**Hand-over: radio-controlled hydraulic carrier on rubber tracks**

I visited a small builder of orchard and building-site machines. They want a radio-controlled carrier chassis: two rubber tracks, hydraulic drive and a flat load deck. They fit their own bodies and sell about 50 a year. Their customers now move crates and bagged goods by barrow where a tractor cannot go.

What they need:

- Carry 500 kg, in crates spread over the deck.
- Deck at least 1.5 x 1.0 m, no higher than 800 mm, because it is loaded by hand.
- Pass a 1,350 mm gateway and fit a 2,000 mm trailer bed.
- Weigh no more than 600 kg ready to work, without load.
- Reach at least 2 km/h on the level, fully loaded.
- Climb and descend 20 degrees loaded, and stay put there with the engine off.
- Turn on the spot between tree rows.
- Mean ground pressure of 25 kPa at most, loaded.
- Clear a 120 mm stone between the tracks.
- Work outdoors in rain and mud, from -25 to 55 °C.
- Two double-acting oil services, switched by radio, for attachments to come.
- Stop and hold if the radio link drops. A stop button and a key on the machine must do the same.

Crews carry petrol and have no charging point on site. The electrics must be 12 V, to suit their jump leads and spares.

Their own fitters do the repairs, often in the field. Tracks must be tensioned and changed with hand tools, and wearing parts should come off ordinary shelves.

It is a middle-priced product. Buyers will compare prices, but a carrier stuck in an orchard loses the next order. Processes and suppliers are ours to choose.

The designer's answer:

### What the slope and the turn demand

I take 1,000 kg all up: 500 kg of load, about 450 kg of machine, then oil and petrol.

- **Climb:** 9,810 x (sin 20° + 0.08 cos 20°) = 4.1 kN. At a track radius of 149 mm that is 305 N m a side.
- **Turn on the spot:** friction 0.8, contact 925 mm, gauge 930 mm. 0.8 x 9,810 x 0.925 / 4 / 0.93 = 1.95 kN a track. With rolling drag that is about 350 N m a side, and about 400 on soft ground, where some 1.1 m of track bears.
- **Parking:** 9,810 x sin 20° x 0.149 / 2 = 250 N m a side.

So turning sizes the motors, not climbing.

### Choices that fix the layout

| Question | Taken | Set aside | Why |
|---|---|---|---|
| Track motor | 315 cm³ orbital, direct | 200 cm³ | At 10 MPa the smaller gives about 270 N m; the slope needs 305 |
| Track width | 260 mm | 180 mm | 9,810 / (2 x 0.18 x 0.925) = 29 kPa, over the limit |
| Sharing the oil | One pump, a flow regulator per track | A plain tee | A slipping track would take all the oil |
| Engine bed | Under the base rails | On top of them | 102 mm between silencer and deck plate, instead of 54 |
| Pump drive | In line, jaw coupling | Belt | No belt to guard or tension |

The engine, valves and tanks sit between the tracks. Four posts carry the deck above them, and diagonal braces reach out under its sides.

### From petrol to track pull

The engine gives 11 kW at 3,600 rpm, or 29 N m. The 9 cm³ pump delivers about 31 L/min and takes about 23 N m at the 14 MPa relief setting. When both tracks pull alike, each motor gets half the oil and, after leakage, turns at about 46 rpm, which is 2.6 km/h.

| Per side | Needed | Available |
|---|---|---|
| Slope | 305 N m | 425 N m at 10 MPa |
| Spin, loaded | 350 to 400 N m | 425 N m, 550 peak |
| Parking | 250 N m | 600 N m spring-applied brake |
| Radial load on shaft | 9 kN | 18 kN |

The 9 kN comes from the brake: 600 / 0.149 = 4.0 kN in one run of track, doubled round the idler, plus tension. The motor's shaft sees less, but I use the same figure there. The sprocket stands over the middle of the motor's taper, 33 mm from where the shaft narrows to 45 mm: 9,000 x 33 / 8,946 = 33 MPa in bending, or 67 with the brake's twist.

Each regulator passes at most 18 L/min, so a slipping track leaves 13 for the other. Together they pass more than the pump gives, so straight travel does not lift the relief valve.

Each motor's case drains through its own hose to the tank, past no valve, cooler or filter. Pressure there would load the shaft seal and make the brake drag. The drain bosses stand 42 mm above the middle of the level glass.

### Keeping the track on

Guide horns run down the middle of the track. Road wheels run in pairs outside them with 5 mm of room. The idler runs between them with 3 mm a side. Six rollers a side share the weight: 9,810 / 24 = 409 N a wheel. I design for 2,400 N, for standing on a stone.

All rollers use one cartridge: two 6205 bearings behind lip seals. An M20 screw moves the idler 40 mm back for changing the track and 25 mm out for wear.

### Frame and deck

The base is 60 x 40 x 4 tube, the deck frame 40 x 40 x 2. Spread load is 4,900 / 2.04 m² = 2.4 kPa. In the 335 mm end bays the 3 mm plate sees 0.75 x 0.0024 x 335² / 3² = 22 MPa.

Crates set the frame. Half the payload on the middle of an end rim gives about 225 MPa at its screw hole, so the deck tubes are S355.

Track pull bends the rear cross member about the upright. Its hose clip is therefore screwed to the middle of the top face, near the neutral plane.

### Making fifty a year

Fifty sets justify patterns for castings, but no press tools.

| Pieces | Material | Process | What it asks of the shape |
|---|---|---|---|
| Beams, rails, cross members, posts | S235 tube | Sawn, drilled, welded | Square cuts; vents where welding closes a tube |
| Deck frame | S355 tube | Sawn, drilled, welded | Drains underneath |
| Deck plate, pads, motor plates | S235 plate | Laser; threads and pilots machined | Flat outlines |
| Brackets, trays, tank | S235 sheet | Laser, bent | Few bends, open corners |
| Wheels, idlers, roller housings | Cast iron | Sand cast, turned | Draft, rounded pockets |
| Roller shafts, idler axles | C45 | Turned | Same form from both ends |
| Sprocket; its hub | 450 HB wear steel; 42CrMo4 | Laser and bored; turned and broached | Sprocket bolts on, so it can be replaced |
| Manifold | 6061-T6 | Milled, drilled | Straight drillings, plugged |

Bought: tracks, brake motors, engine, pump, valves, cooler, hoses, battery, radio and cabinet.

### Hoses, wires and stopping

Pressure and drain hoses are DN10, return hoses DN16, suction DN25. Valve leads are tied down on a tray leading to the relay cabinet.

Key, stop buttons and radio loss each centre the valves, unload the pump and stop the engine. The brakes close when the oil pressure goes, without a wire.

The carrier travels drive end first, and a person pinned there could not reach a button at the idler end, 1.7 m away. So a stop button stands under the rim at each end. A lead tied under the deck bearers joins the two in series, and pressing either one opens the circuit.

### Building and repairing it

1. Weld and paint the frame.
2. Bolt on rollers; fit idlers, motors and sprockets; lever on the tracks.
3. Lower the engine through the open deck frame, then fit pump, cooler and tanks.
4. Fit the manifold and hoses, then the valves, which would block the spanner.
5. Wire it, test the stop circuit, and screw down the deck plate.

To change a track, the lock nut is run back, 16 turns of the tension screw draw the idler in, and the track is levered off.

### Check against the brief

| Target | Verdict |
|---|---|
| 500 kg, spread | Met: 22 of 235 MPa in the plate; 225 of 355 in an end rim with half the load on its middle |
| Deck 1.5 x 1.0 m, 800 high | Met: 1.7 x 1.2 m; 725 over the screw heads |
| 1,350 wide, 2,000 long | Met: 1,200; 1,756 with the idlers fully out |
| 600 kg | To be tested: 450 kg dry is an estimate, and may grow by some 50 |
| 2 km/h | Met by calculation: 2.6 |
| 20 degrees, and hold | Met by calculation; downhill, 250 N m a side puts 5 MPa on the counterbalance valves, set to 7; grip, load height and tipping to be tested |
| Turn on the spot | Met by calculation on the level; on a slope or grippy ground to be tested. At 20 degrees one track would need 330 + 250 = 580 N m, over the 550 peak: that takes larger motors, or the builder's word that turns stay off such slopes |
| 25 kPa | Met: 9,810 / (2 x 0.26 x 0.925) = 20 |
| 120 mm stone | Met: 145 under the brake housings |
| -25 to 55 °C, rain and mud | Cold start and sealing to be tested; oil heat at 55 °C is open, see below |
| Two oil services | Met: two spare valves, ports plugged |
| Stop functions | To be tested on each machine |
| 12 V | Met |
| Tracks by hand tools | Tensioning met; levering a track on to be tested |
| Wearing parts off the shelf | Missed in part: tracks, bearings and seals are; sprockets, wheels and idlers are our own. Before release these three must give way to catalogue parts, unless the builder agrees to keep a set in his own store |
| Middle price | Not costed: parts and hours at 50 a year have to be added up before release |

Still open:

- There is no suspension and no recoil spring. A stone jammed in a track loads the frame directly. That load has to be worked out for fork, screw and frame; if they can't bear it, a recoil spring goes in.
- Turning with one track stopped sends about 13 L/min over the relief valve: 3 kW of heat. Long turns should use both tracks. The cooler sheds 3 kW at 3 / 0.1 = 30 K over the air: 85 °C oil on a 55 °C day, before other losses. It must grow, or such turns be timed out.
- The whole payload on the middle of an end rim, or half of it with a hard jolt, would bend it. Heavy crates belong over the posts. The stringers must run on to the end rims, unless the builder agrees to a load limit marked there.
- Fifteen screw heads stand 5 mm above the deck. If crates are slid on, flatter heads must replace them.
- The stop buttons stand 15 mm proud of the deck's ends. A wall or a branch can press one, and the carrier then stands until it is released. Each needs a collar that still lets a palm in.
- The oil filler cap has 55 mm above it, so filling needs a flexible funnel, or a neck led out to the side.

One need stays missed: sprockets, wheels and idlers off the shelf. What has to be worked out is a catalogue sprocket for the 72 mm pitch that our hub can carry, and rollers and idlers that clear the guide horns and fit the pads and the fork. The model still has our own instead.

design.py (build123d, millimetres) builds the pieces and their assembly, and ends with product, the parts list, where each made piece names the folder of its shop programs. Its other words: bodies: what moves as one, the first standing still; joins: how the copies of a body hold; joints: a tree, each at 0 in the pose drawn; stops: copies that meet at the end of a range; couples: gears, screws, belts and cables; rolls: how it runs on the floor; cables: drawn only; order: each copy with the way it comes from, and how far; show: about six seconds of the product at work; along: threaded on before the wire is fixed; carries: the load of its use; yearly: how many are made in a year; spec: the ratings, loads, sizes and flows of such a product; drives: what moves each axis; tools: tool points with their payload; tolerances: datums, sizes and fits that matter, by piece. Part 1 of 4:

FILE: design.py
"""Radio-controlled load carrier: a flat steel deck above two rubber tracks, each driven by an orbital motor."""

from math import asin, atan2, copysign, cos, degrees, hypot, pi, radians, sin, sqrt, tan

from build123d import *


# ---- Stock sections: width, height, wall, corner radius
DECK_TUBE = (40, 40, 2, 4)
POST_TUBE = (80, 40, 3, 5)
BRACE_TUBE = (25, 25, 2, 3)
BASE_TUBE = (60, 40, 4, 6)
BED_TUBE = (40, 60, 4, 6)  # the base tube, drilled from its narrow side
STAND_TUBE = (60, 20, 3, 5)
GUIDE_TUBE = (50, 50, 5, 10)
SCREW_ACCESS = 16  # under each screw that holds a unit on a tube
VENT = 5  # vent and drain of each tube that welding closes
EDGE_BREAK = 0.3  # chamfer on cut edges that a hand meets

# ---- Deck
DECK_W, DECK_L, DECK_TOP, DECK_T, DECK_CORNER = 1200, 1700, 720, 3, 4
RIM = DECK_TUBE[0]
CAP_T = 3
DECK_UNDER = DECK_TOP - DECK_T - RIM
RIM_X, RIM_Y, RIM_Z = (DECK_W - RIM) / 2, (DECK_L - RIM) / 2, DECK_UNDER + RIM / 2
POST_X, POST_Y = 260, 455
BEARER_YS = (-POST_Y, 0, POST_Y)  # under the middle row of screws
END_SCREW_XS, SIDE_SCREW_YS = (-RIM_X, 0, RIM_X), (-RIM_Y / 2, 0, RIM_Y / 2)
DECK_SCREWS = [(x, s * RIM_Y) for s in (-1, 1) for x in END_SCREW_XS] + [(s * RIM_X, y) for s in (-1, 1) for y in SIDE_SCREW_YS] + [(0, y) for y in BEARER_YS]
DECK_HOLE, DECK_PILOT = 7.5, 5.4
BRACE_Z, BRACE_ANGLE = 420, 45
BRACE_L = (DECK_UNDER - BRACE_Z) / sin(radians(BRACE_ANGLE))

# ---- Track, 260 x 72 x 50: depths are counted outward from the steel cords
TRACK_X, TRACK_W, LINKS = 465, 260, 50
TRACK_IN, TRACK_OUT, TRACK_FLAT_IN, TRACK_FLAT_OUT, TRACK_EDGE, TRACK_LIP, TRACK_SHOULDER = 16, 6, 160, 206, (-9, -1), 14, (6, 2)
LUG_TIP, LUG_FOOT, LUG_CREST = 30, 36, 9
LONG_LUG, SHORT_LUG = (258, 238), (205, 132)  # width at the foot and at the crest
WINDOW_L, WINDOW_W, WINDOW_MOUTH, WINDOW_RUNOUT = 34, 26, (36, 47), (40, 57)  # the mouth flares, and runs out in the flanks of the lugs
HORN_H, HORN_FOOT, HORN_CREST, HORN_IN, HORN_OUT, HORN_LEAN = 22, 28, 14, 16, 33, 4  # guide horns
LUG_PHASE = {1: 30, -1: -14}  # from the top of the sprocket to the first long lug, right and left

# ---- Wheels
DRIVE_Y, DRIVE_Z, SPROCKET_D, TEETH = -655, 205, 266, 13
WHEEL_D, ROLLERS, ROLLER_Y, ROLLER_PITCH = 152, 6, -415, 185
SINK = 1  # of a wheel into the rubber
ROLLER_Z = LUG_TIP + TRACK_IN + WHEEL_D / 2 - SINK
ROLLER_YS = [ROLLER_Y + k * ROLLER_PITCH for k in range(ROLLERS)]
TOP_RUN = DRIVE_Z + SPROCKET_D / 2
IDLER_Y, IDLER_D = 725, 190  # inside the track's loop
IDLER_Z = TOP_RUN - IDLER_D / 2
CARRIER_Y, CARRIER_D = -60, 120  # carries the upper run
CARRIER_Z = TOP_RUN + SINK - CARRIER_D / 2
WHEEL_W, WHEEL_RIM, WHEEL_WEB, WHEEL_HUB_D, WHEEL_HUB_L, RIBS, RIB_T, RIB_H = 32, 7, 6, 46, 24, 5, 7, 20
IDLER_W, IDLER_RIM, IDLER_WEB, IDLER_HUB_D, IDLER_HOLES, IDLER_HOLE_D, IDLER_HOLE_PCD = 26, 11, 9, 72, 5, 28, 120
DRAFT, CAST_R = 2, 3

# ---- Bearing cartridge of rollers and idlers: 6205 bearings, lip seals 32 x 52 x 7
BORE, BEARING_OD, BEARING_W, RING_IN, RING_OUT = 25, 52, 15, 33.6, 34.2
JOURNAL_D, IDLER_SEAT_D = BORE + 0.01, BEARING_OD - 0.02  # only the ring that turns is pressed: k6 on the roller shafts, N7 in the idlers
COLLAR_D, COLLAR_L, END_PLAY, SHOULDER_D = 31, 24, 0.4, 45
SLEEVE_D, SLEEVE_L, SLEEVE_BORE, SEAL_W = 32, 11, 25.1, 7
BARREL_D, BARREL_L = 68, 70
BEARING_END = COLLAR_L / 2 + BEARING_W
WHEEL_AT = BEARING_END + SLEEVE_L
SLIP, AXLE_THREAD, AXLE_PITCH, AXLE_THREAD_L = 0.04, 20, 2.5, 31
RELIEF_D, RELIEF_W, LEAD_IN = 16.4, 4.15, 1
FOOT_UP, FOOT_T, FOOT_L, FOOT_W, FOOT_BOLTS, SPOT_D, SPOT_UNDER = 37, 14, 112, 60, 90, 20, 9
CLEAR = {3: 3.4, 4: 4.5, 5: 5.5, 6: 6.6, 8: 9, 10: 11, 12: 13.5}
WASHER = {6: (6.4, 12, 1.6), 8: (8.4, 16, 1.6), 10: (10.5, 20, 2), 16: (17, 30, 3), 20: (21, 37, 3), 30: (31, 56, 4)}  # ISO 7089

# ---- Base frame
PAD_T, PAD_W, PAD_Z = 12, 60, ROLLER_Z + FOOT_UP
BEAM_Z, BEAM_FROM, BEAM_TO = PAD_Z + PAD_T, -480, 545
BASE_Z = BEAM_Z + BASE_TUBE[1]
BASE_MID, BASE_TOP = BASE_Z + BASE_TUBE[1] / 2, BASE_Z + BASE_TUBE[1]
CROSS_Y, RAIL_X, TANK_RAIL_L = 450, 270, 360
CROSS_IN, CROSS_OUT = CROSS_Y - BASE_TUBE[0] / 2, CROSS_Y + BASE_TUBE[0] / 2
FRONT_CROSS_L, REAR_CROSS_L = 2 * TRACK_X + BASE_TUBE[0], 2 * TRACK_X - GUIDE_TUBE[0]
STAND_L = 100
BED_T, BED_L, ENGINE_BED_W, PLATE_R = 8, 580, 340, 6
BED_WINDOW, BED_WINDOWS_APART = (90, 190, 20), 330
PLATE_T, PLATE_NOSE, PLATE_NOSE_R, PLATE_LAND, PLATE_CHIN, WELD_GAP, GUSSET, GUSSET_NIP = 15, 80, 45, 20, (27, 60), 0.6, 80, 12
KNEE_L, KNEE_H, KNEE_NIP = 90, 35, 6

# ---- Track drive: orbital motor with a brake
MOTOR_X, MOTOR_L, MOTOR_SQUARE, MOTOR_CORNER, MOTOR_END_L, MOTOR_STEP, MOTOR_RIB = 420, 170, 105, 12, 66, 2, (50, 7)
BRAKE_D, BRAKE_L, MOTOR_FLANGE, MOTOR_FLANGE_T, MOTOR_PILOT, MOTOR_PILOT_L, MOTOR_PCD = 120, 104, 140, 18, 125, 8, 160
MOTOR_BOSS, MOTOR_PORT_AT, MOTOR_PORTS, TIE_BOLTS = (44, 76, 10), 24, 34, 76
CARTRIDGE_AT, CARTRIDGES_APART = 38, 44  # counterbalance valves in the back of the end housing
MOTOR_SEAL_D, MOTOR_SHOULDER, TAPER_D, TAPER_L, TAPER, MOTOR_THREAD, MOTOR_THREAD_L, MOTOR_KEY = 48, 20, 45, 54, 0.1, (30, 2), 28, (12, 8, 28, 6.5)
HUB_D, HUB_L, HUB_GAP, HUB_FLANGE_D, HUB_SPIGOT, HUB_SPIGOT_L, HUB_KEYWAY = 64, 56, 1, 118, 70, 18, 24.4
SPROCKET_T, SPROCKET_BOLTS, SPROCKET_PCD, TOOTH_H, TOOTH_FOOT, TOOTH_TIP = 20, 6, 96, 19, 30, 14
SPROCKET_HOLES, SPROCKET_HOLE_D, SPROCKET_HOLE_PCD = 7, 46, 176
MOTOR_END = -BRAKE_L - MOTOR_L
HUB_FACE = TRACK_X - SPROCKET_T / 2 - MOTOR_X - MOTOR_SHOULDER - HUB_GAP

# ---- Tensioner
SLIDE_BACK, SLIDE_OUT = 40, 25  # back to get the track off, out to take up its wear
ARM_T, ARM_H, YOKE_T, YOKE_Y, YOKE_LAND = 12, 44, 15, 582, 7
TONGUE, TONGUE_L, TONGUE_R, TONGUE_TAP, TONGUE_BORE = 40, 215, 2, 40, 21
GUIDE_L, GUIDE_TO, GUIDE_BORE, STOP_PIN_D, STOP_PIN_L, STOP_PIN_Y, STOP_SLOT_W = 140, 536, TONGUE + 1, 16, 55, 484, 17
PACKER_T, PACKER_SLOT_W = IDLER_Z - GUIDE_TUBE[1] / 2 - BASE_Z, 22
ABUTMENT_Y, ABUTMENT_W, ABUTMENT_H, ABUTMENT_L, ABUTMENT_BORE = 292, 50, 60, 45, 20.5
SCREW_HEX, SCREW_HEX_L, SCREW_THREAD_L, SCREW_PILOT, SCREW_PILOT_L = 30, 16, 110, 20, ABUTMENT_L + 0.8
SCREW_TAIL, SCREW_TAIL_L, SCREW_TAIL_RELIEF = (16, 2), 26, (13, 3.15)
TONGUE_Y, STOP_PIN_HOLE = YOKE_Y - TONGUE_L, STOP_PIN_D - 0.03

# ---- Engine and pump, in line through a bell housing and a jaw coupling
ENGINE_X, ENGINE_Y, CRANK_H, ENGINE_FEET_X, ENGINE_FEET_Y, ENGINE_FOOT_T = 55, 65, 133, (-85, 18), 196, 16
PTO_X, PTO_PILOT, PTO_PILOT_L, PTO_PCD, PTO_TAP, CRANK_D, CRANK_L, CRANK_KEY = -110, 110, 4, 127, 18, 25, 60, (8, 7, 28, 4)  # flange to SAE J609, key to DIN 6885
PUMP_L, PUMP_W, PUMP_TALL, PUMP_FLANGE_T = 95, 84, 100, 12
PUMP_PILOT, PUMP_PILOT_L, PUMP_BOLTS, PUMP_SHAFT_D, PUMP_SHAFT_L, PUMP_KEY = 82.55, 6, 106.4, 16, 40, (5, 5, 22, 3)  # SAE A flange
COUPLING_D, COUPLING_HUB_L, COUPLING_GAP, JAWS, JAW_ANGLE, JAW_ROOT_D = 56, 30, 18, 3, 40, 28
BELL_D, BELL_WALL, BELL_FLANGE_D, BELL_FLANGE_T, BELL_EARS_T = 100, 6, 146, 12, 20
CRANK_Z, BELL_L = BASE_Z + CRANK_H, CRANK_L + COUPLING_GAP + PUMP_SHAFT_L

# ---- Exhaust, led out under the right edge of the deck
EXHAUST_D, EXHAUST_WALL, EXHAUST_BEND, EXHAUST_WRAP, OUTLET_AT, OUTLET_L = 28, 1.5, 56, 3, (-70, 205, 370), 22
EXHAUST_Y, EXHAUST_Z, EXHAUST_RISE_TO, EXHAUST_END = 392, 635, 200, 525
CLIP_X, CLIP_W, CLIP_T, CLIP_UP, LUG_W, LUG_H, COUPLER_L = 304, 20, 2, 38, 42, 48, 40

# ---- Petrol tank, 7.5 L, at the idler end, filled from behind
FUEL_TANK, FUEL_X, FUEL_RAILS_APART, FUEL_FOOT, FUEL_NECK_D, FUEL_NECK_AT, FUEL_NECK_L = (180, 200, 230), -190, 110, (30, 160, 10), 50, (-45, 25, 215), 80
FUEL_HOSE_D, FUEL_HOSE_BORE, FUEL_HOSE_BEND, FUEL_Z, FUEL_TAP, FUEL_TAP_Y, FUEL_TAP_OUT, FUEL_TAIL_L = 11, 6, 40, 283, 24, 810, 22, 16

# ---- Oil cooler with its fan, on the right base rail
COOLER, COOLER_Y, COOLER_HEADER, COOLER_BOLTS, COOLER_INLET, COOLER_OUTLET, FAN_D = (60, 280, 336), -250, 56, (-115, -70, 70, 115), (75, 308), 32, 220

# ---- Pipe threads, ISO 228: major diameter, pitch
G14, G38, G12, G34, G1 = (13.16, 1.337), (16.66, 1.337), (20.96, 1.814), (26.44, 1.814), (33.25, 2.309)

# ---- Manifold: five stations to ISO 4401-03, counted from the middle one on its top face
VALVE_X, VALVE_Y, VALVE_Z, STATION_PITCH = 16, -490, 369, 60
STATIONS = [k * STATION_PITCH for k in range(-2, 3)]
MANIFOLD_X, MANIFOLD_Y, MANIFOLD_H = (-156, 164), (-35, 45), 65
VALVE_SCREWS = [(-15.5, -20.25), (-16.25, 20.25), (16.25, 20.25), (15.5, -20.25)]
PORT_P, PORT_T, PORT_A, PORT_B, PORT_D = (10.4, 1.25), (-10.4, 1.25), (0, -7.55), (0, 9.95), 7
A_DOWN, B_DOWN, PORT_DEEP, PORT_THREAD_L = 18, 48, 18, 15
T_DOWN, P_DOWN, GALLERY_Y, GALLERY_D = 24, 48, 28, 15  # drillings
INLET_AT, RETURN_AT = 90, STATIONS[-1] + PORT_T[0]  # ports in the back
CROSS_PLUG, CROSS_PLUG_L, CROSS_BORE = (10, 1), 7, 9
TRACK_STATIONS, REGULATOR_THREAD_L, REGULATOR_L = (2, 1), 9, 31  # right and left; a flow regulator sits in the P drilling of each
VALVE_TAP, VALVE_TAP_DRILL, MOUNT_TAP, MOUNT_TAP_DRILL = 10, 13, 16, 20
MOUNT_XS, MOUNT_YS = (-90, 90), (-22, -2)
BRACKET_T, BRACKET_R, BRACKET_L, BRACKET_Y, BRACKET_HOLE, BRACKET_HOLE_D, BRACKET_NIP = 5, 6, 45, (-33, 62), 30, 10, (43, 24)
BRACKET_H = VALVE_Z - MANIFOLD_H - BASE_TOP
VALVE_BODY, VALVE_CLAMP = (46, 72, 46), 42
STACK_BLOCK_H, STACK_TOP_H, STACK_CLAMP, STACK_WING = 37, 44, 38, (18, 62, 30)
COIL_D, COIL_L, COIL_RING_T, COIL_NUT_D, COIL_NUT_L, CORE_D, CORE_L = 45, 50, 2, 33, 16, 20, 73
PLUG, PLUG_H, PLUG_UP, PLUG_ENTRY = 28, 34, 27, 22  # EN 175301-803 form A
COCK, COCK_AT = 26, 21

# ---- Hoses: pressure DN10 with M18 x 1.5 swivel ends, return DN16 with M22 x 1.5; suction DN25
HOSE_D, HOSE_BORE, HOSE_BEND, SUCTION_D, SUCTION_BORE, SUCTION_BEND = 18, 10, 45, 35, 25, 80
SWIVEL, SWIVEL_AT, SWIVEL_L, SWIVEL_HEX, ADAPTOR_HEX_L, NIPPLE_L, FITTING_BORE = (18, 1.5), 9, 16, 22, 8, 11, 9
STEM_D, STEM_L, ELBOW_R, FERRULE_D, FERRULE_L, CRIMP_L = 13, 4, 20, 23, 34, 26
RETURN_D, RETURN_BORE, RETURN_BEND = 24, 16, 80
RETURN_SWIVEL, RETURN_HEX, RETURN_FITTING_BORE, RETURN_STEM_D, RETURN_FERRULE_D = (22, 1.5), 27, 12, 17, 29  # ISO 8434-1 15L
HOSE_END_L = SWIVEL_L + STEM_L + FERRULE_L
ELBOW_SWING = {(1, 0): 8, (1, 1): 8, (-1, 0): 22, (-1, 1): 12}  # how far each motor elbow is swung toward the drive end
TAIL_HEX_L, TAIL_L, SUCTION_COCK_L, SUCTION_TURN_Y = 10, 30, 60, 380

# ---- Oil tank, 25 L, at the idler end
TANK_X, TANK_Y, TANK_W, TANK_D, TANK_H, TANK_T, TANK_R, TANK_FOLD_R, TANK_INSET, TANK_CORNER = 125, 630, 350, 220, 350, 3, 12, 4, 4, 2
TANK_FOOT, TANK_BOLTS = (40, 170, 10), 130
TANK_Z = BASE_TOP + TANK_FOOT[2] - TANK_INSET
TANK_MID_Y, TANK_RAIL_XS, FUEL_RAIL_XS = TANK_Y + TANK_D / 2, (2 * TANK_X - RAIL_X, RAIL_X), (FUEL_X - FUEL_RAILS_APART / 2, FUEL_X + FUEL_RAILS_APART / 2)
BOSS_D, BOSS_L, BOSS_PILOT, BOSS_HOLE = 48, 18, 40, 40.4
SUCTION_AT, GLASS_AT, FILLER_AT, DRAIN_AT, FILTER_AT = (-105, 58), (110, 270), (100, 120), (0, 120), (5, 190)
FILTER_HEAD = (56, 76, 48)

# ---- Case drains: a DN10 hose from each motor's brake housing straight to the tank, above the oil
CASE_PORT_AT, CASE_PORT_RISE, CASE_PORT_R, CASE_PORT_SPOT, CASE_PORT_L, CASE_BORE = 85, 20, 58, 28, 13, 7  # G1/4 to ISO 1179-1
DRAIN_BOSS_D, DRAIN_BOSS_PILOT, DRAIN_BOSS_HOLE, DRAIN_BOSS_XS, DRAIN_BOSS_Z = 32, 24, 24.4, (135, 75), 312  # right and left motor
HOSE_CLIP_D, HOSE_CLIP_W, HOSE_CLIP_T, HOSE_CLIP_UP, HOSE_CLIP_TAP = 24, 12, 1.6, 25, 5
HOSE_CLIP_X, HOSE_CLIP_YS, DRAIN_OVER_RAIL = 70, (-150, 270), (-415, -325)  # the left hose crosses its rail behind the post
DRAIN_OFF, DRAIN_Z = (BASE_TUBE[0] + HOSE_CLIP_D) / 2, BASE_TOP + HOSE_CLIP_D / 2

# ---- Electrics
RECEIVER, RECEIVER_AT, RECEIVER_BOLTS, RECEIVER_GLAND = (110, 80, 200), (-161, -292, 385), (60, 160), 110
STAY_T, STAY_W = 8, 36
DUCT_X, DUCT_TOP, DUCT_LIP, TIE_SLOT, TIE_PITCH, TIES, LANE_X, LANE_PITCH = (-296, -186), 456, 25, (4, 10), 120, 5, -280, 6.2
BATTERY, BATTERY_X, BATTERY_POLES, CLAMP_BOLTS, CLAMP_W, CLAMP_T = (197, 128, 200), -182, (140, 40), 217, 25, 5
TRAY_X, TRAY_W, TRAY_H, TRAY_T, TRAY_R = (-305, 0), 144, 25, 3, 3
TRAY_Y = POST_Y + POST_TUBE[1] / 2 + TRAY_W / 2
STRIP_L, STRIP_GRIP, STRIP_WALL, STRIP_CROWN, STRIP_R = 120, 10, 2, 2.5, 1.5  # edge strip on both trays
CABINET_X, CABINET_Y, CABINET_Z, CABINET_L, CABINET_H, CABINET_D, CABINET_T, CABINET_R = -330, POST_Y / 2, 440, 400, 200, 110, 1.5, 6
COVER_D, COVER_POST, COVER_TAP = 10, 18, 14
HANGER_T, HANGER_W, HANGER_FROM, HANGER_BOLTS, HANGER_BOLT_UP, HANGER_TAP = 5, 100, 580, 60, 160, 11
STAND_OUT = (POST_Y - RIM - CABINET_L) / 2 - HANGER_T  # of the sealed nuts in the cabinet's ends
CHANNELS, CHANNEL_PITCH, CHANNEL_AT = 9, 24, 164
CHANNEL_XS = [CHANNEL_AT - k * CHANNEL_PITCH for k in range(CHANNELS)]
RADIO_AT, SUPPLY_AT, STATION_AT, ENGINE_LEAD_AT = -73, -116, -140, -163  # terminals on the board
GLAND_UP, SMALL_GLANDS, LARGE_GLANDS = 22, CHANNEL_XS + [-96, -120, -176], [-66, -148]  # coils, minus, plus, engine; receiver, control station
BOARD_L, BOARD_W, BOARD_T, BOARD_EDGE, BOARD_HOLE, STANDOFF_D, STANDOFF_L = 366, 92, 1.6, 66, 3.2, 4.2, 40
TERMINAL_PITCH, TERMINAL_UP = 5.08, 5
BOARD_HOLES = [(x, y) for x in (-177, -106, -39, 32, 104, 177) for y in (6, BOARD_W - 6)]
STATION_BOX, STATION_PLACE, STATION_BOLTS, STATION_SWITCHES, BUTTON_H = (106, 68, 53), (-125, 778, 637), 80, 46, 34  # stop button and key, under the rim at the idler end; half a turn away, the drive end's stop button
STATION_BRACKET = (120, 70, 77)  # wide, deep, high

X, Y, Z = Vector(1, 0, 0), Vector(0, 1, 0), Vector(0, 0, 1)
UP = (Align.CENTER, Align.CENTER, Align.MIN)
SIDES = (1, -1)


# ======== Sketches and features that many pieces share

def at(point, z_dir=Z, x_dir=None):
    """A place whose z axis points along z_dir."""
    return Location(Plane(Vector(point), x_dir=x_dir or (Y if abs(Vector(z_dir).X) > 0.9 else X), z_dir=z_dir))


def half_section(points):
    """A closed outline of (radius, height), ready to revolve about z."""
    with BuildSketch(Plane.XZ) as sketch:
        Polygon(*points, align=None)
    return sketch.sketch


def mirrored(points):
    return points + [(r, -z) for r, z in reversed(points)]


def circle(d, z=0, centre=(0, 0)):
    with BuildSketch(Plane.XY.offset(z)) as sketch:
        with Locations(centre):
            Circle(d / 2)
    return sketch.sketch


def hexagon(across, z=0):
    with BuildSketch(Plane.XY.offset(z)) as sketch:
        RegularPolygon(across / 2, 6, major_radius=False)
    return sketch.sketch


def rounded(w, h, r, z=0, centre=(0, 0)):
    with BuildSketch(Plane.XY.offset(z)) as sketch:
        with Locations(centre):
            RectangleRounded(w, h, r)
    return sketch.sketch


def folded(plane, corners, t, r):
    """The section of a bent sheet, from the corners of its middle line."""
    with BuildSketch(plane) as sketch:
        with BuildLine():
            FilletPolyline(*corners, radius=r + t / 2)
        trace(line_width=t)
    return sketch.sketch


def drilling(point, way, d, depth, tip=True):
    """The room that a twist drill leaves: full diameter to depth, then its point."""
    with BuildPart() as hole:
        revolve(half_section([(0, 0), (d / 2, 0), (d / 2, depth), (0, depth + tip * d / 2 / tan(radians(59)))]), Axis.Z)
    return hole.part.moved(at(point, way))


def turned(points):
    with BuildPart() as part:
        revolve(half_section(points), Axis.Z)
    return part.part


def ring(bore, outside, length, edge=0):
    with BuildPart() as part:
        with BuildSketch():
            Circle(outside / 2)
            Circle(bore / 2, mode=Mode.SUBTRACT)
        extrude(amount=length)
        if edge:
            chamfer(part.edges().filter_by(GeomType.CIRCLE), edge)
    return part.part


def tube(section, length, holes=(), edge=0, taps=()):
    """A length of box tube along z. Holes (z, diameter, depth) go in from its +y face, or with a negative depth from its -y face; taps are the places of hose clips."""
    w, h, wall, r = section
    with BuildPart() as part:
        with BuildSketch():
            RectangleRounded(w, h, r)
            RectangleRounded(w - 2 * wall, h - 2 * wall, r - wall, mode=Mode.SUBTRACT)
        extrude(amount=length)
        if edge:
            chamfer(part.edges().filter_by(Plane.XY), edge)
        for z, d, depth in holes:
            add(drilling((0, copysign(h / 2, depth), z), Y * copysign(1, -depth), d, abs(depth)), mode=Mode.SUBTRACT)
        if taps:
            with Locations(*taps):
                Hole(HOSE_CLIP_TAP / 2, wall + 1)
    return part.part


def plate(w, h, t, r, holes=(), d=0, centre=(0, 0)):
    with BuildPart() as part:
        extrude(rounded(w, h, r, centre=centre), t)
        if holes:
            with Locations(*[(x, y, t) for x, y in holes]):
                Hole(d / 2)
    return part.part


def key_seat(key, shaft_d, z):
    """A parallel key's outline on the +x side of a shaft, from the floor of its seat."""
    w, _, length, sunk = key
    with BuildSketch(Plane((shaft_d / 2 - sunk, 0, z), x_dir=Z, z_dir=X)) as sketch:
        SlotOverall(length, w)
    return sketch.sketch


def keyway(w, to):
    with BuildSketch() as sketch:
        Rectangle(to, w, align=(Align.MIN, Align.CENTER))
    return sketch.sketch


def wrap(wheels):
    """The way of a belt round wheels (y, z, radius), clockwise: (start, end, start angle, end angle, wheel or None, length) for each run and arc."""
    pairs = list(zip(wheels, wheels[1:] + wheels[:1]))
    normals = [atan2(b[1] - a[1], b[0] - a[0]) + pi / 2 - asin((a[2] - b[2]) / hypot(b[0] - a[0], b[1] - a[1])) for a, b in pairs]
    on = lambda wheel, angle: Vector(0, wheel[0] + wheel[2] * cos(angle), wheel[1] + wheel[2] * sin(angle))
    way = []
    for (a, b), n, following in zip(pairs, normals, normals[1:] + normals[:1]):
        turn = (n - following) % (2 * pi)
        way += [(on(a, n), on(b, n), n, n, None, (on(b, n) - on(a, n)).length), (on(b, n), on(b, following), n, n - turn, b, turn * b[2])]
    return way


def across(point, angle):
    """The plane across a belt: x over its width, y outward."""
    return Plane(point, x_dir=X, z_dir=X.cross(Vector(0, cos(angle), sin(angle))))


def across_at(way, s):
    s %= sum(part[-1] for part in way)
    for start, end, a, b, wheel, length in way:
        if s <= length:
            angle = a + (b - a) * s / length
            return across(Vector(0, wheel[0] + wheel[2] * cos(angle), wheel[1] + wheel[2] * sin(angle)) if wheel else start + (end - start) * (s / length), angle)
        s -= length


def endless(way, outline):
    """A belt of one section, extruded along its runs and revolved round its wheels."""
    with BuildPart() as belt:
        for start, end, a, b, wheel, length in way:
            with BuildSketch(across(start, a)):
                Polygon(*outline, align=None)
            if wheel:
                revolve(axis=Axis((0, wheel[0], wheel[1]), -X), revolution_arc=degrees(a - b))
            else:
                extrude(amount=length, dir=end - start)
    return belt.part


# ======== Deck and frame

def make_deck_plate():
    with BuildPart() as part:
        extrude(rounded(DECK_W, DECK_L, DECK_CORNER), DECK_T)
        chamfer(part.edges().filter_by(Plane.XY), EDGE_BREAK)
        with Locations(*[(x, y, DECK_T) for x, y in DECK_SCREWS]):
            Hole(DECK_HOLE / 2)
    return part.part


END_RIM_L, SIDE_RIM_L, BEARER_L, STRINGER_L = DECK_W - 2 * CAP_T, DECK_L - 2 * RIM, DECK_W - 2 * RIM, POST_Y - RIM
DRAINS = [(60, VENT, -6)]  # underneath
END_RIM_HOLES = [(END_RIM_L / 2 + x, DECK_PILOT, 6) for x in END_SCREW_XS]
SIDE_RIM_HOLES = [(SIDE_RIM_L / 2 + y, DECK_PILOT, 6) for y in SIDE_SCREW_YS]
BEARER_HOLES = [(BEARER_L / 2, DECK_PILOT, 6)]
POST_L, POST_HOLES = DECK_UNDER - BASE_TOP, [(25, VENT, 8)]
BRACE_VENT_AT = 25
REAR_CROSS_HOLES = [(REAR_CROSS_L / 2, VENT, 8)]
screw_holes = lambda places: [(z, d, depth) for d, depth in ((SCREW_ACCESS, 8), (CLEAR[8], BASE_TUBE[1] + 2)) for z in places]
RAIL_HOLES = screw_holes([CROSS_IN + COOLER_Y + y for y in COOLER_BOLTS])
TANK_RAIL_HOLES = screw_holes([TANK_MID_Y + s * TANK_BOLTS / 2 - CROSS_OUT for s in SIDES])
RAIL_TAPS = [at((BASE_TUBE[0] / 2, BASE_MID + HOSE_CLIP_UP - DRAIN_Z, CROSS_IN + y), X, Z) for y in HOSE_CLIP_YS]
REAR_CROSS_TAPS = [at((0, -BASE_TUBE[1] / 2, REAR_CROSS_L / 2 + HOSE_CLIP_X), -Y, -Z)]  # in the middle of the top face, where the tracks' pull strains it least


def make_end_rim():
    return tube(DECK_TUBE, END_RIM_L, DRAINS + END_RIM_HOLES)


def make_side_rim():
    return tube(DECK_TUBE, SIDE_RIM_L, DRAINS + SIDE_RIM_HOLES)


def make_deck_bearer():
    return tube(DECK_TUBE, BEARER_L, DRAINS + BEARER_HOLES)


def make_deck_stringer():
    return tube(DECK_TUBE, STRINGER_L, DRAINS)


def make_rim_cap():
    return plate(RIM, RIM, CAP_T, DECK_TUBE[3])


def make_post():
    return tube(POST_TUBE, POST_L, POST_HOLES)


def make_brace():
    w, h, wall, r = BRACE_TUBE
    lean = w / 2 * tan(radians(BRACE_ANGLE))
    with BuildPart() as brace:
        with Locations((0, 0, -lean)):
            add(tube(BRACE_TUBE, BRACE_L + 2 * lean))
        add(drilling((-w / 2, 0, BRACE_VENT_AT), X, VENT, 3 * wall), mode=Mode.SUBTRACT)
        with BuildSketch(Plane.XZ):
            Polygon((-w, -2 * lean), (w, 2 * lean), (w, BRACE_L - 2 * lean), (-w, BRACE_L + 2 * lean), align=None)
        extrude(amount=h, both=True, mode=Mode.INTERSECT)
    return brace.part


def make_front_cross_member():
    return tube(BASE_TUBE, FRONT_CROSS_L, edge=EDGE_BREAK)


def make_rear_cross_member():
    return tube(BASE_TUBE, REAR_CROSS_L, REAR_CROSS_HOLES, taps=REAR_CROSS_TAPS)


def make_base_rail():
    return tube(BASE_TUBE, 2 * CROSS_IN, RAIL_HOLES, taps=RAIL_TAPS)


def make_tank_rail():
    return tube(BASE_TUBE, TANK_RAIL_L, TANK_RAIL_HOLES, edge=EDGE_BREAK)


def make_track_beam():
    return tube(BASE_TUBE, BEAM_TO - BEAM_FROM)


def make_carrier_stand():
    return tube(STAND_TUBE, STAND_L)


ROLLER_PAD_HOLES = [(0, (k - (ROLLERS - 1) / 2) * ROLLER_PITCH + s * FOOT_BOLTS / 2) for k in range(ROLLERS) for s in SIDES]
CARRIER_PAD_HOLES = [(0, s * FOOT_BOLTS / 2) for s in SIDES]


def make_roller_pad():
    return plate(PAD_W, (ROLLERS - 1) * ROLLER_PITCH + FOOT_L + 2, PAD_T, PLATE_R, ROLLER_PAD_HOLES, 10)


def make_carrier_pad():
    return plate(PAD_W, FOOT_L + 2, PAD_T, PLATE_R, CARRIER_PAD_HOLES, 10)


four_on = lambda pcd: [(pcd / 2 * cos(radians(a)), pcd / 2 * sin(radians(a))) for a in (45, 135, 225, 315)]
MOTOR_BOLTS = four_on(MOTOR_PCD)


def make_motor_plate():
    """x runs from the motor's axis to the front cross member, which the plate straddles; its chin clears the first road wheel."""
    w, h, _, r = BASE_TUBE
    front, bottom = -CROSS_OUT - DRIVE_Y, BASE_Z - DRIVE_Z
    back, end, nose = front + w + WELD_GAP, front + w + PLATE_LAND, PLATE_NOSE
    with BuildPart() as part:
        with BuildSketch() as outline:
            Polygon((-nose, -nose), (nose, -nose), (front - PLATE_LAND, bottom - PLATE_CHIN[1]), (front, bottom - PLATE_CHIN[0]), (front, bottom + h), (back, bottom + h),
                    (back, bottom + r / 2), (end, bottom + r / 2), (end, nose), (-nose, nose), align=None)
            fillet(outline.vertices().group_by(Axis.X)[0], PLATE_NOSE_R)
            fillet(outline.vertices().group_by(Axis.X)[-1], 2 * PLATE_R)
            fillet(outline.vertices().filter_by_position(Axis.Y, bottom + h - 1, bottom + h + 1), r)
        extrude(amount=PLATE_T)
        with Locations((0, 0, PLATE_T)):
            Hole(MOTOR_PILOT / 2)
            with Locations(*MOTOR_BOLTS):
                Hole(6)
    return part.part


def make_gusset():
    with BuildPart() as part:
        with BuildSketch():
            Polygon((GUSSET_NIP, 0), (GUSSET, 0), (GUSSET, GUSSET_NIP), (GUSSET_NIP, GUSSET), (0, GUSSET), (0, GUSSET_NIP), align=None)
        extrude(amount=BED_T)
    return part.part


def make_knee_plate():
    """It joins the underside of the rear cross member, along x, to the side of a track beam."""
    with BuildPart() as part:
        with BuildSketch():
            Polygon((KNEE_NIP, 0), (KNEE_L, 0), (KNEE_L, KNEE_NIP), (PLATE_LAND, KNEE_H), (0, KNEE_H), (0, KNEE_NIP), align=None)
        extrude(amount=PLATE_T)
    return part.part


ENGINE_FEET = [(x, s * ENGINE_FEET_Y / 2) for x in ENGINE_FEET_X for s in SIDES]


def make_engine_bed():
    with BuildPart() as part:
        with BuildSketch():
            RectangleRounded(BED_L, ENGINE_BED_W, PLATE_R)
            with GridLocations(BED_WINDOWS_APART, 0, 2, 1):
                RectangleRounded(*BED_WINDOW, mode=Mode.SUBTRACT)
        extrude(amount=BED_T)
        chamfer(part.edges().filter_by(Plane.XY), EDGE_BREAK)
        with Locations(*[(ENGINE_X + x, y, BED_T) for x, y in ENGINE_FEET]):
            Hole(CLEAR[10] / 2)
    return part.part


BED_RIB_L, BED_RIB_Y = 2 * RAIL_X - BASE_TUBE[0], ENGINE_BED_W / 2 - 10
BED_RIB_HOLES = [(30, VENT, 8)]


def make_bed_rib():
    return tube(BED_TUBE, BED_RIB_L, BED_RIB_HOLES)  # as high as the rails, so that the engine's rocking goes into their top and bottom walls


LUG_HOLE = (CLIP_X - POST_X - RIM / 2, 0)


def make_exhaust_lug():
    """Its edge at x = 0 is welded to the side of the deck's stringer."""
    with BuildPart() as part:
        with BuildSketch() as outline:
            with Locations((0, -CLIP_W / 2 - CLIP_T)):
                Rectangle(LUG_W, LUG_H, align=Align.MIN)
            fillet(outline.vertices().group_by(Axis.X)[-1], PLATE_R)
        extrude(amount=BED_T)
        with Locations((*LUG_HOLE, BED_T)):
            Hole(4)
    return part.part


STATION_HOLES = [(s * STATION_BOLTS / 2, STATION_PLACE[2] - DECK_UNDER) for s in SIDES]


def make_station_bracket():
    """The top face, z = 0, is welded under the end rim; the control station stands against the leg, at y = 0."""
    w, d, h = STATION_BRACKET
    with BuildPart() as part:
        extrude(folded(Plane.YZ, [(d - TRAY_T, -TRAY_T / 2), (-TRAY_T / 2, -TRAY_T / 2), (-TRAY_T / 2, -h)], TRAY_T, TRAY_R), w / 2, both=True)
        with Locations(*[at((x, 0, z), Y) for x, z in STATION_HOLES]):
            Hole(CLEAR[5] / 2, TRAY_T)
    return part.part


def make_valve_bracket():
    """The top face is z = 0; the leg, at x = 0, stands on the cross member."""
    front, back = BRACKET_Y
    with BuildPart() as part:
        extrude(folded(Plane.XZ.offset(-front), [(BRACKET_L, -BRACKET_T / 2), (BRACKET_T / 2, -BRACKET_T / 2), (BRACKET_T / 2, -BRACKET_H)], BRACKET_T, BRACKET_R), back - front, dir=Y)
        with BuildSketch(Plane.YZ):
            Polygon((front, -BRACKET_H), (front + BRACKET_NIP[0], -BRACKET_H), (front, BRACKET_NIP[1] - BRACKET_H), align=None)
        extrude(amount=BRACKET_T, mode=Mode.SUBTRACT)
        with Locations(*[(BRACKET_HOLE, y, 0) for y in MOUNT_YS]):
            Hole(BRACKET_HOLE_D / 2, BRACKET_T)
    return part.part


def make_receiver_stay():
    """x across the machine, y up from the base rail to the deck's stringer."""
    x, holes = RECEIVER_AT[0] + POST_X, [RECEIVER_AT[2] - BASE_TOP + up for up in RECEIVER_BOLTS]
    with BuildPart() as part:
        with BuildSketch() as outline:
            Rectangle(STAY_W, POST_L, align=(Align.CENTER, Align.MIN))
            with Locations((0, sum(holes) / 2)):
                Rectangle(x + STAY_W / 2, holes[1] - holes[0] + STAY_W, align=(Align.MIN, Align.CENTER))
            fillet(outline.vertices().filter_by_position(Axis.Y, 1, POST_L - 1), 2 * PLATE_R)
        extrude(amount=STAY_T)
        with Locations(*[(x, y, STAY_T) for y in holes]):
            Hole(CLEAR[6] / 2)
    return part.part


DUCT_FROM = RECEIVER_AT[1] + STAY_T
DUCT_L, DUCT_W = POST_Y - POST_TUBE[1] / 2 - DUCT_FROM, DUCT_X[1] - DUCT_X[0]
TIE_SLOTS = [(x, DUCT_L / 2 + (k - (TIES - 1) / 2) * TIE_PITCH) for x in (16, DUCT_W - 36, DUCT_W - 6) for k in range(TIES)]


def make_cable_tray():
    """The top face is z = 0; the lip hangs at x = 0. The leads are tied down through the slots."""
    with BuildPart() as part:
        extrude(folded(Plane.XZ, [(DUCT_W, -TRAY_T / 2), (TRAY_T / 2, -TRAY_T / 2), (TRAY_T / 2, -DUCT_LIP)], TRAY_T, TRAY_R), DUCT_L, dir=Y)
        with BuildSketch():
            with Locations(*TIE_SLOTS):
                SlotOverall(TIE_SLOT[1], TIE_SLOT[0], rotation=90)
        extrude(amount=-TRAY_T, mode=Mode.SUBTRACT)
    return part.part


def make_cabinet_hanger():
    h = RIM_Z + RIM / 4 - HANGER_FROM
    return plate(HANGER_W, h, HANGER_T, PLATE_R, [(s * HANGER_BOLTS / 2, CABINET_Z + HANGER_BOLT_UP - HANGER_FROM) for s in SIDES], CLEAR[6] + 1, (0, h / 2))


TRAY_HOLES = [(BATTERY_X + s * CLAMP_BOLTS / 2, 0) for s in SIDES]


def make_battery_tray():
    y = (TRAY_W - TRAY_T) / 2
    with BuildPart() as part:
        extrude(folded(Plane.YZ.offset(TRAY_X[0]), [(-y, TRAY_H), (-y, TRAY_T / 2), (y, TRAY_T / 2), (y, TRAY_H)], TRAY_T, TRAY_R), TRAY_X[1] - TRAY_X[0], dir=X)
        with Locations(*[(x, y, TRAY_T) for x, y in TRAY_HOLES]):
            Hole(CLEAR[6] / 2)
    return part.part


def make_battery_clamp():
    return plate(CLAMP_BOLTS + CLAMP_W, CLAMP_W, CLAMP_T, PLATE_R, [(s * CLAMP_BOLTS / 2, 0) for s in SIDES], CLEAR[6])


# ======== Running gear

TRACK_WAY = wrap([(DRIVE_Y, DRIVE_Z, SPROCKET_D / 2 + TRACK_IN), (IDLER_Y, IDLER_Z, IDLER_D / 2 + TRACK_IN),
                  (ROLLER_YS[-1], ROLLER_Z, ROLLER_Z - LUG_TIP), (ROLLER_YS[0], ROLLER_Z, ROLLER_Z - LUG_TIP)])
LINK_PITCH = sum(part[-1] for part in TRACK_WAY) / LINKS  # drawn taut, without its sag


def wedge(low, high, foot, crest):
    """A lug or horn: from a foot (x0, x1, length) at depth low to a crest at depth high."""
    with BuildPart() as part:
        for y, (x0, x1, length) in ((low, foot), (high, crest)):
            with BuildSketch(Plane(((x0 + x1) / 2, y, 0), x_dir=X, z_dir=Y)):
                Rectangle(abs(x1 - x0), length)
        loft(ruled=True)
    return part.part


def track(phase):
    """Rubber over iron cores and steel cords: a lug and two horns on each core, a window between cores, a thin lip along each edge."""
    half = [(TRACK_FLAT_IN / 2, -TRACK_IN), (TRACK_W / 2, TRACK_EDGE[0]), (TRACK_W / 2, TRACK_EDGE[1]), (TRACK_W / 2 - TRACK_LIP, TRACK_EDGE[1]),
            (TRACK_FLAT_OUT / 2 + TRACK_SHOULDER[0], TRACK_OUT - TRACK_SHOULDER[1]), (TRACK_FLAT_OUT / 2, TRACK_OUT)]
    cores = [Location(across_at(TRACK_WAY, phase + k * LINK_PITCH)) for k in range(LINKS)]
    lugs = [wedge(-2, LUG_TIP, (-foot / 2, foot / 2, LUG_FOOT), (-crest / 2, crest / 2, LUG_CREST)) for foot, crest in (LONG_LUG, SHORT_LUG)]
    horns = [wedge(2 - TRACK_IN, -TRACK_IN - HORN_H, (s * HORN_IN, s * HORN_OUT, HORN_FOOT), (s * (HORN_IN + HORN_LEAN), s * (HORN_OUT - HORN_LEAN), HORN_CREST)) for s in SIDES]
    with BuildPart() as window:
        for depth, size in ((-TRACK_IN - 3, (WINDOW_W, WINDOW_L)), (-TRACK_OUT, (WINDOW_W, WINDOW_L)), (TRACK_OUT + 1, WINDOW_MOUTH), (LUG_TIP, WINDOW_RUNOUT)):
            with BuildSketch(Plane((0, depth, 0), x_dir=X, z_dir=Y)):
                Rectangle(*size)
        loft(ruled=True)
    with BuildPart() as part:
        add(endless(TRACK_WAY, half + [(-x, y) for x, y in reversed(half)]))
        add([lugs[k % 2].moved(core) for k, core in enumerate(cores)] + [horn.moved(core) for core in cores for horn in horns])
        add([window.part.moved(Location(across_at(TRACK_WAY, phase + (k + 0.5) * LINK_PITCH))) for k in range(LINKS)], mode=Mode.SUBTRACT)
    return part.part


def make_right_track():
    return track(LUG_PHASE[1])


def make_left_track():
    return track(LUG_PHASE[-1])


def wheel(d, stock=0):
    """A ribbed cast wheel; with stock, the casting that it is turned from."""
    inside, hub, lean = d / 2 - WHEEL_RIM, WHEEL_HUB_D / 2, tan(radians(DRAFT))
    with BuildPart() as part:
        revolve(half_section([(0, -stock), (d / 2 + stock + bool(stock) * WHEEL_W * lean, -stock), (d / 2 + stock, WHEEL_W + stock),
                              (inside + (WHEEL_W + stock - RIB_H) * lean, WHEEL_W + stock), (inside, RIB_H), (hub, RIB_H),
                              (hub - (WHEEL_HUB_L + stock - RIB_H) * lean, WHEEL_HUB_L + stock), (0, WHEEL_HUB_L + stock)]), Axis.Z)
        with BuildSketch(Plane.XY.offset(RIB_H)) as pockets:
            Circle(inside - 0.5)
            Circle(hub + 0.5, mode=Mode.SUBTRACT)
            with PolarLocations(0, RIBS):
                Rectangle(d, RIB_T - 1, align=(Align.MIN, Align.CENTER), mode=Mode.SUBTRACT)
            fillet(pockets.vertices(), CAST_R + 2)
        extrude(amount=WHEEL_WEB - RIB_H, taper=DRAFT, mode=Mode.SUBTRACT)
        fillet(part.edges().filter_by_position(Axis.Z, WHEEL_WEB - 0.1, WHEEL_WEB + 0.1), CAST_R)
        if not stock:
            with Locations((0, 0, WHEEL_HUB_L)):
                Hole(BORE / 2)
            chamfer(part.edges().filter_by(lambda e: e.geom_type == GeomType.CIRCLE and abs(e.radius - d / 2) < 0.01), 1.5)
            chamfer(part.edges().filter_by(lambda e: e.geom_type == GeomType.CIRCLE and abs(e.radius - BORE / 2) < 0.01).sort_by(Axis.Z)[0], LEAD_IN)
    return part.part


def make_road_wheel():
    return wheel(WHEEL_D)


def make_carrier_wheel():
    return wheel(CARRIER_D)


SEAT_FLOOR = (COLLAR_L - END_PLAY) / 2


def seats(d):
    return mirrored([(0, BARREL_L / 2), ((d + LEAD_IN) / 2, BARREL_L / 2), (d / 2, (BARREL_L - LEAD_IN) / 2), (d / 2, SEAT_FLOOR), (SHOULDER_D / 2, SEAT_FLOOR)])


def housing_casting(stock=0):
    """Barrel along z, foot toward +y."""
    with BuildPart() as part:
        with BuildSketch() as outline:
            Circle(BARREL_D / 2 - 1)
            with Locations((0, FOOT_UP - FOOT_T)):
                Rectangle(FOOT_L, FOOT_T + 1.5 + stock, align=(Align.CENTER, Align.MIN))
            fillet(outline.vertices().filter_by_position(Axis.Y, FOOT_UP - FOOT_T - 1, FOOT_UP - FOOT_T + 1), CAST_R + 1)
        extrude(amount=FOOT_W / 2, both=True, taper=DRAFT - 0.5)
        extrude(circle(BARREL_D), BARREL_L / 2 + stock, both=True, taper=DRAFT - 0.5)
    return part.part


def make_roller_housing():
    with BuildPart() as part:
        add(housing_casting())
        split(bisect_by=Plane.XZ.offset(-FOOT_UP), keep=Keep.TOP)
        revolve(half_section(seats(BEARING_OD)), Axis.Z, mode=Mode.SUBTRACT)
        with Locations(*[at((s * FOOT_BOLTS / 2, 0, 0), -Y) for s in SIDES]):
            CounterBoreHole(CLEAR[10] / 2, SPOT_D / 2, FOOT_UP - SPOT_UNDER)
    return part.part


def threaded_end(shoulder):
    """An M20 end beyond a shoulder at that height, from its tip down."""
    tip, r = shoulder + AXLE_THREAD_L, (BORE - SLIP) / 2
    return [(0, tip), (RELIEF_D / 2, tip), (AXLE_THREAD / 2, tip - (AXLE_THREAD - RELIEF_D) / 2), (AXLE_THREAD / 2, shoulder + RELIEF_W),
            (RELIEF_D / 2, shoulder + RELIEF_W), (RELIEF_D / 2, shoulder), (r - LEAD_IN, shoulder), (r, shoulder - LEAD_IN)]


SHAFT_SHOULDER, AXLE_SHOULDER = WHEEL_AT + WHEEL_HUB_L - 2, WHEEL_AT + ARM_T - 2


JOURNAL = [((BORE - SLIP) / 2, BEARING_END + 1), (JOURNAL_D / 2, BEARING_END), (JOURNAL_D / 2, COLLAR_L / 2), (COLLAR_D / 2, COLLAR_L / 2)]


def make_roller_shaft():
    return turned(mirrored(threaded_end(SHAFT_SHOULDER) + JOURNAL))


def make_idler_axle():
    return turned(mirrored(threaded_end(AXLE_SHOULDER)))

def make_seal_sleeve():
    return ring(SLEEVE_BORE, SLEEVE_D, SLEEVE_L, 0.5)


def make_idler_spacer():
    return ring(SLEEVE_BORE, SLEEVE_D, COLLAR_L, 0.5)


def idler_casting(stock=0):
    hub, rim, lean = IDLER_HUB_D / 2, IDLER_D / 2 - IDLER_RIM, tan(radians(DRAFT))
    top = [(0, BARREL_L / 2 + stock), (hub - (BARREL_L / 2 + stock - IDLER_WEB / 2) * lean, BARREL_L / 2 + stock), (hub, IDLER_WEB / 2), (rim, IDLER_WEB / 2),
           (rim + (IDLER_W - IDLER_WEB) / 2 * lean, IDLER_W / 2), (IDLER_D / 2 + stock, IDLER_W / 2)]
    with BuildPart() as part:
        with BuildSketch(Plane.XZ) as section:
            Polygon(*top, *[(IDLER_D / 2 + stock + IDLER_W / 2 * lean, 0)] * bool(stock), *mirrored(top)[len(top):], align=None)
            fillet(section.vertices().filter_by(lambda v: abs(abs(v.Y) - IDLER_WEB / 2) < 0.01), CAST_R + 2)
        revolve(axis=Axis.Z)
        with BuildSketch():
            with PolarLocations(IDLER_HOLE_PCD / 2, IDLER_HOLES, start_angle=180 / IDLER_HOLES / 2):
                Circle(IDLER_HOLE_D / 2)
        extrude(amount=IDLER_WEB, both=True, taper=-2 * DRAFT, mode=Mode.SUBTRACT)
    return part.part


def make_idler():
    with BuildPart() as part:
        add(idler_casting())
        revolve(half_section(seats(IDLER_SEAT_D)), Axis.Z, mode=Mode.SUBTRACT)
    return part.part


ARM_L = IDLER_Y - YOKE_Y - YOKE_T


def make_fork_arm():
    with BuildPart() as part:
        with BuildSketch():
            Circle(ARM_H / 2)
            Rectangle(ARM_L, ARM_H, align=(Align.MAX, Align.CENTER))
            Circle(BORE / 2, mode=Mode.SUBTRACT)
        extrude(amount=ARM_T)
    return part.part


def make_fork_yoke():
    return plate(2 * (WHEEL_AT + ARM_T + YOKE_LAND), ARM_H + 4, YOKE_T, PLATE_R / 2)


def make_fork_tongue():
    with BuildPart() as part:
        extrude(rounded(TONGUE, TONGUE, TONGUE_R), TONGUE_L)
        add(drilling((0, 0, TONGUE_L), -Z, TONGUE_BORE, TONGUE_L - TONGUE_TAP), mode=Mode.SUBTRACT)
        add(drilling((0, 0, 0), Z, AXLE_THREAD, TONGUE_TAP), mode=Mode.SUBTRACT)
        add(drilling((0, TONGUE / 2, STOP_PIN_Y - TONGUE_Y), -Y, STOP_PIN_HOLE, TONGUE), mode=Mode.SUBTRACT)
    return part.part


STOP_SLOT = (STOP_PIN_Y + (SLIDE_OUT - SLIDE_BACK) / 2 - GUIDE_TO + GUIDE_L, SLIDE_OUT + SLIDE_BACK + STOP_PIN_D)  # middle, length


def make_fork_guide():
    with BuildPart() as part:
        add(tube(GUIDE_TUBE, GUIDE_L))
        extrude(rounded(GUIDE_BORE, GUIDE_BORE, TONGUE_R), GUIDE_L, mode=Mode.SUBTRACT)
        with BuildSketch(Plane((0, 0, STOP_SLOT[0]), x_dir=Z, z_dir=Y)):
            SlotOverall(STOP_SLOT[1], STOP_SLOT_W)
        extrude(amount=GUIDE_TUBE[1], both=True, mode=Mode.SUBTRACT)
    return part.part


def make_guide_packer():
    """It lifts the guide off the beam; the stop pin's lower end runs in its slot, which drains at the back."""
    with BuildPart() as part:
        with BuildSketch():
            RectangleRounded(GUIDE_TUBE[0], GUIDE_L, PLATE_R / 2, align=(Align.CENTER, Align.MIN))
            SlotOverall(2 * STOP_SLOT[0] + STOP_SLOT[1] + PACKER_SLOT_W - STOP_PIN_D, PACKER_SLOT_W, rotation=90, mode=Mode.SUBTRACT)
        extrude(amount=PACKER_T)
    return part.part


ABUTMENT_UP = BASE_Z + ABUTMENT_H / 2 - IDLER_Z


def make_abutment():
    with BuildPart() as part:
        with Locations((0, ABUTMENT_UP)):
            Box(ABUTMENT_W, ABUTMENT_H, ABUTMENT_L, align=UP)
        with Locations((0, 0, ABUTMENT_L)):
            Hole(ABUTMENT_BORE / 2)
    return part.part


def make_tension_screw():
    """The hexagon bears on the abutment at z = 0; a washer and nut on the M16 tail let the screw draw the fork back."""
    tip, pilot, tail, neck, end = SCREW_HEX_L + SCREW_THREAD_L, SCREW_PILOT / 2, SCREW_TAIL[0] / 2, SCREW_TAIL_RELIEF[0] / 2, -SCREW_PILOT_L - SCREW_TAIL_L
    with BuildPart() as part:
        revolve(half_section([(0, tip), (RELIEF_D / 2, tip), (AXLE_THREAD / 2, tip - (AXLE_THREAD - RELIEF_D) / 2), (AXLE_THREAD / 2, SCREW_HEX_L + RELIEF_W),
                              (RELIEF_D / 2, SCREW_HEX_L + RELIEF_W), (RELIEF_D / 2, 0), (pilot, 0), (pilot, -SCREW_PILOT_L), (neck, -SCREW_PILOT_L), (neck, -SCREW_PILOT_L - SCREW_TAIL_RELIEF[1]),
                              (tail, -SCREW_PILOT_L - SCREW_TAIL_RELIEF[1]), (tail, end + tail - neck), (neck, end), (0, end)]), Axis.Z)
        extrude(hexagon(SCREW_HEX), SCREW_HEX_L)
    return part.part


SPROCKET_BOLT_AT = [(SPROCKET_PCD / 2 * cos(2 * pi * k / SPROCKET_BOLTS), SPROCKET_PCD / 2 * sin(2 * pi * k / SPROCKET_BOLTS)) for k in range(SPROCKET_BOLTS)]


def make_sprocket():
    root = SPROCKET_D / 2
    foot = sqrt(root ** 2 - (TOOTH_FOOT / 2) ** 2)
    with BuildPart() as part:
        with BuildSketch() as outline:
            Circle(root)
            with PolarLocations(0, TEETH):
                Polygon((foot, -TOOTH_FOOT / 2), (root + TOOTH_H, -TOOTH_TIP / 2), (root + TOOTH_H, TOOTH_TIP / 2), (foot, TOOTH_FOOT / 2), align=None)
            fillet(outline.vertices(), 3)
            with PolarLocations(SPROCKET_HOLE_PCD / 2, SPROCKET_HOLES):
                Circle(SPROCKET_HOLE_D / 2, mode=Mode.SUBTRACT)
        extrude(amount=SPROCKET_T)
        with Locations((0, 0, SPROCKET_T)):
            Hole(HUB_SPIGOT / 2)
            with Locations(*SPROCKET_BOLT_AT):
                Hole(CLEAR[10] / 2)
    return part.part


def taper_r(z):
    """The radius of the motor's shaft, so far beyond its shoulder."""
    return (TAPER_D - TAPER * z) / 2


def hub_profile():
    """Rim, outside from the nose to the flange, and taper bore, each from the end where the lathe begins it."""
    nose, spigot, rim, top = HUB_D / 2, (HUB_SPIGOT - SLIP) / 2, HUB_FLANGE_D / 2, HUB_FACE + HUB_SPIGOT_L
    return ([(rim - LEAD_IN, 0), (rim, LEAD_IN), (rim, HUB_FACE - LEAD_IN)],
            [(nose - LEAD_IN, HUB_L), (nose, HUB_L - LEAD_IN), (nose, top + spigot - nose), (spigot, top), (spigot, HUB_FACE), (rim - LEAD_IN, HUB_FACE)],
            [(taper_r(HUB_GAP) + 0.5, 0), (taper_r(HUB_GAP + 0.5), 0.5), (taper_r(HUB_GAP + HUB_L), HUB_L)])


def make_sprocket_hub():
    """The sprocket stands over the middle of the taper; the nut, drawn up to 500 N m, locks the hub on it."""
    rim, outside, bore = hub_profile()
    with BuildPart() as part:
        revolve(half_section(rim + outside[::-1] + bore[::-1]), Axis.Z)
        extrude(keyway(MOTOR_KEY[0], HUB_KEYWAY), HUB_L, mode=Mode.SUBTRACT)
        with Locations(*[(x, y, HUB_FACE) for x, y in SPROCKET_BOLT_AT]):
            Hole(5, HUB_FACE)
    return part.part


# ======== Manifold and tank

REGULATOR_MOUTHS = [(STATIONS[k] + PORT_P[0], MANIFOLD_Y[1], -P_DOWN) for k in TRACK_STATIONS]
BACK_PORTS = [(INLET_AT, MANIFOLD_Y[1], -P_DOWN), (RETURN_AT, MANIFOLD_Y[1], -T_DOWN)]
CROSS_MOUTHS = [mouth for x in STATIONS for (u, _), down in ((PORT_P, P_DOWN), (PORT_T, T_DOWN)) if (mouth := (x + u, MANIFOLD_Y[1], -down)) not in REGULATOR_MOUTHS + BACK_PORTS]
MOUNTS = [(x, y) for x in MOUNT_XS for y in MOUNT_YS]


def manifold_drillings():
    """(mouth, way, diameter, depth, thread or None) for each hole; a thread is (major diameter, pitch, length)."""
    (left, right), (front, back) = MANIFOLD_X, MANIFOLD_Y
    holes = []
    for x in STATIONS:
        holes += [((x + u, v, 0), -Z, 4.2, VALVE_TAP_DRILL, (5, 0.8, VALVE_TAP)) for u, v in VALVE_SCREWS]
        for (u, v), down in ((PORT_P, P_DOWN), (PORT_T, T_DOWN)):
            holes += [((x + u, v, 0), -Z, PORT_D, down + 2, None), ((x + u, back, -down), -Y, PORT_D, back - v, None)]
    holes += [(mouth, -Y, CROSS_BORE, back - GALLERY_Y, (*CROSS_PLUG, CROSS_PLUG_L + 4)) for mouth in CROSS_MOUTHS]
    for x in STATIONS[:-1]:
        for (u, v), down in ((PORT_A, A_DOWN), (PORT_B, B_DOWN)):
            holes += [((x + u, v, 0), -Z, PORT_D, down + 2, None), ((x, front, -down), Y, GALLERY_D, PORT_DEEP, (*G38, PORT_THREAD_L)), ((x, front, -down), Y, PORT_D, v - front, None)]
    holes += [((x, GALLERY_Y, -down), way, GALLERY_D, (right - left) / 2 + 1, (*G38, PORT_THREAD_L)) for x, way in ((left, X), (right, -X)) for down in (T_DOWN, P_DOWN)]
    holes += [(mouth, -Y, GALLERY_D, PORT_DEEP, (*G38, PORT_THREAD_L)) for mouth in BACK_PORTS + REGULATOR_MOUTHS]
    holes += [(mouth, -Y, CROSS_BORE, REGULATOR_L + 1, None) for mouth in REGULATOR_MOUTHS]
    return holes + [((x, y, -MANIFOLD_H), Z, 6.8, MOUNT_TAP_DRILL, (8, 1.25, MOUNT_TAP)) for x, y in MOUNTS]


def make_manifold():
    with BuildPart() as part:
        with Locations((MANIFOLD_X[0], MANIFOLD_Y[0], -MANIFOLD_H)):
            Box(MANIFOLD_X[1] - MANIFOLD_X[0], MANIFOLD_Y[1] - MANIFOLD_Y[0], MANIFOLD_H, align=Align.MIN)
        chamfer(part.edges(), EDGE_BREAK)
        for mouth, way, d, depth, tapped in manifold_drillings():
            add(drilling(mouth, way, d, depth), mode=Mode.SUBTRACT, clean=False)
            if tapped:
                add(drilling(mouth, way, tapped[0], tapped[2], tip=False), mode=Mode.SUBTRACT, clean=False)
    return part.part


def make_tank_shell():
    """Both sides and the outer wall. The tank's origin is the middle of its lower front edge."""
    x, y = (TANK_W - TANK_T) / 2, TANK_D - TANK_T / 2
    with BuildPart() as part:
        extrude(folded(Plane.XY, [(-x, 0), (-x, y), (x, y), (x, 0)], TANK_T, TANK_R), TANK_H, dir=Z)
        fillet(part.edges().filter_by(Axis.X).group_by(Axis.Y)[0], TANK_CORNER)
        chamfer(part.edges().filter_by(Axis.Z).group_by(Axis.Y)[0], EDGE_BREAK)  # it runs on round the whole cut outline
        add(drilling((-TANK_W / 2, *GLASS_AT), X, BOSS_HOLE, TANK_T), mode=Mode.SUBTRACT)
    return part.part
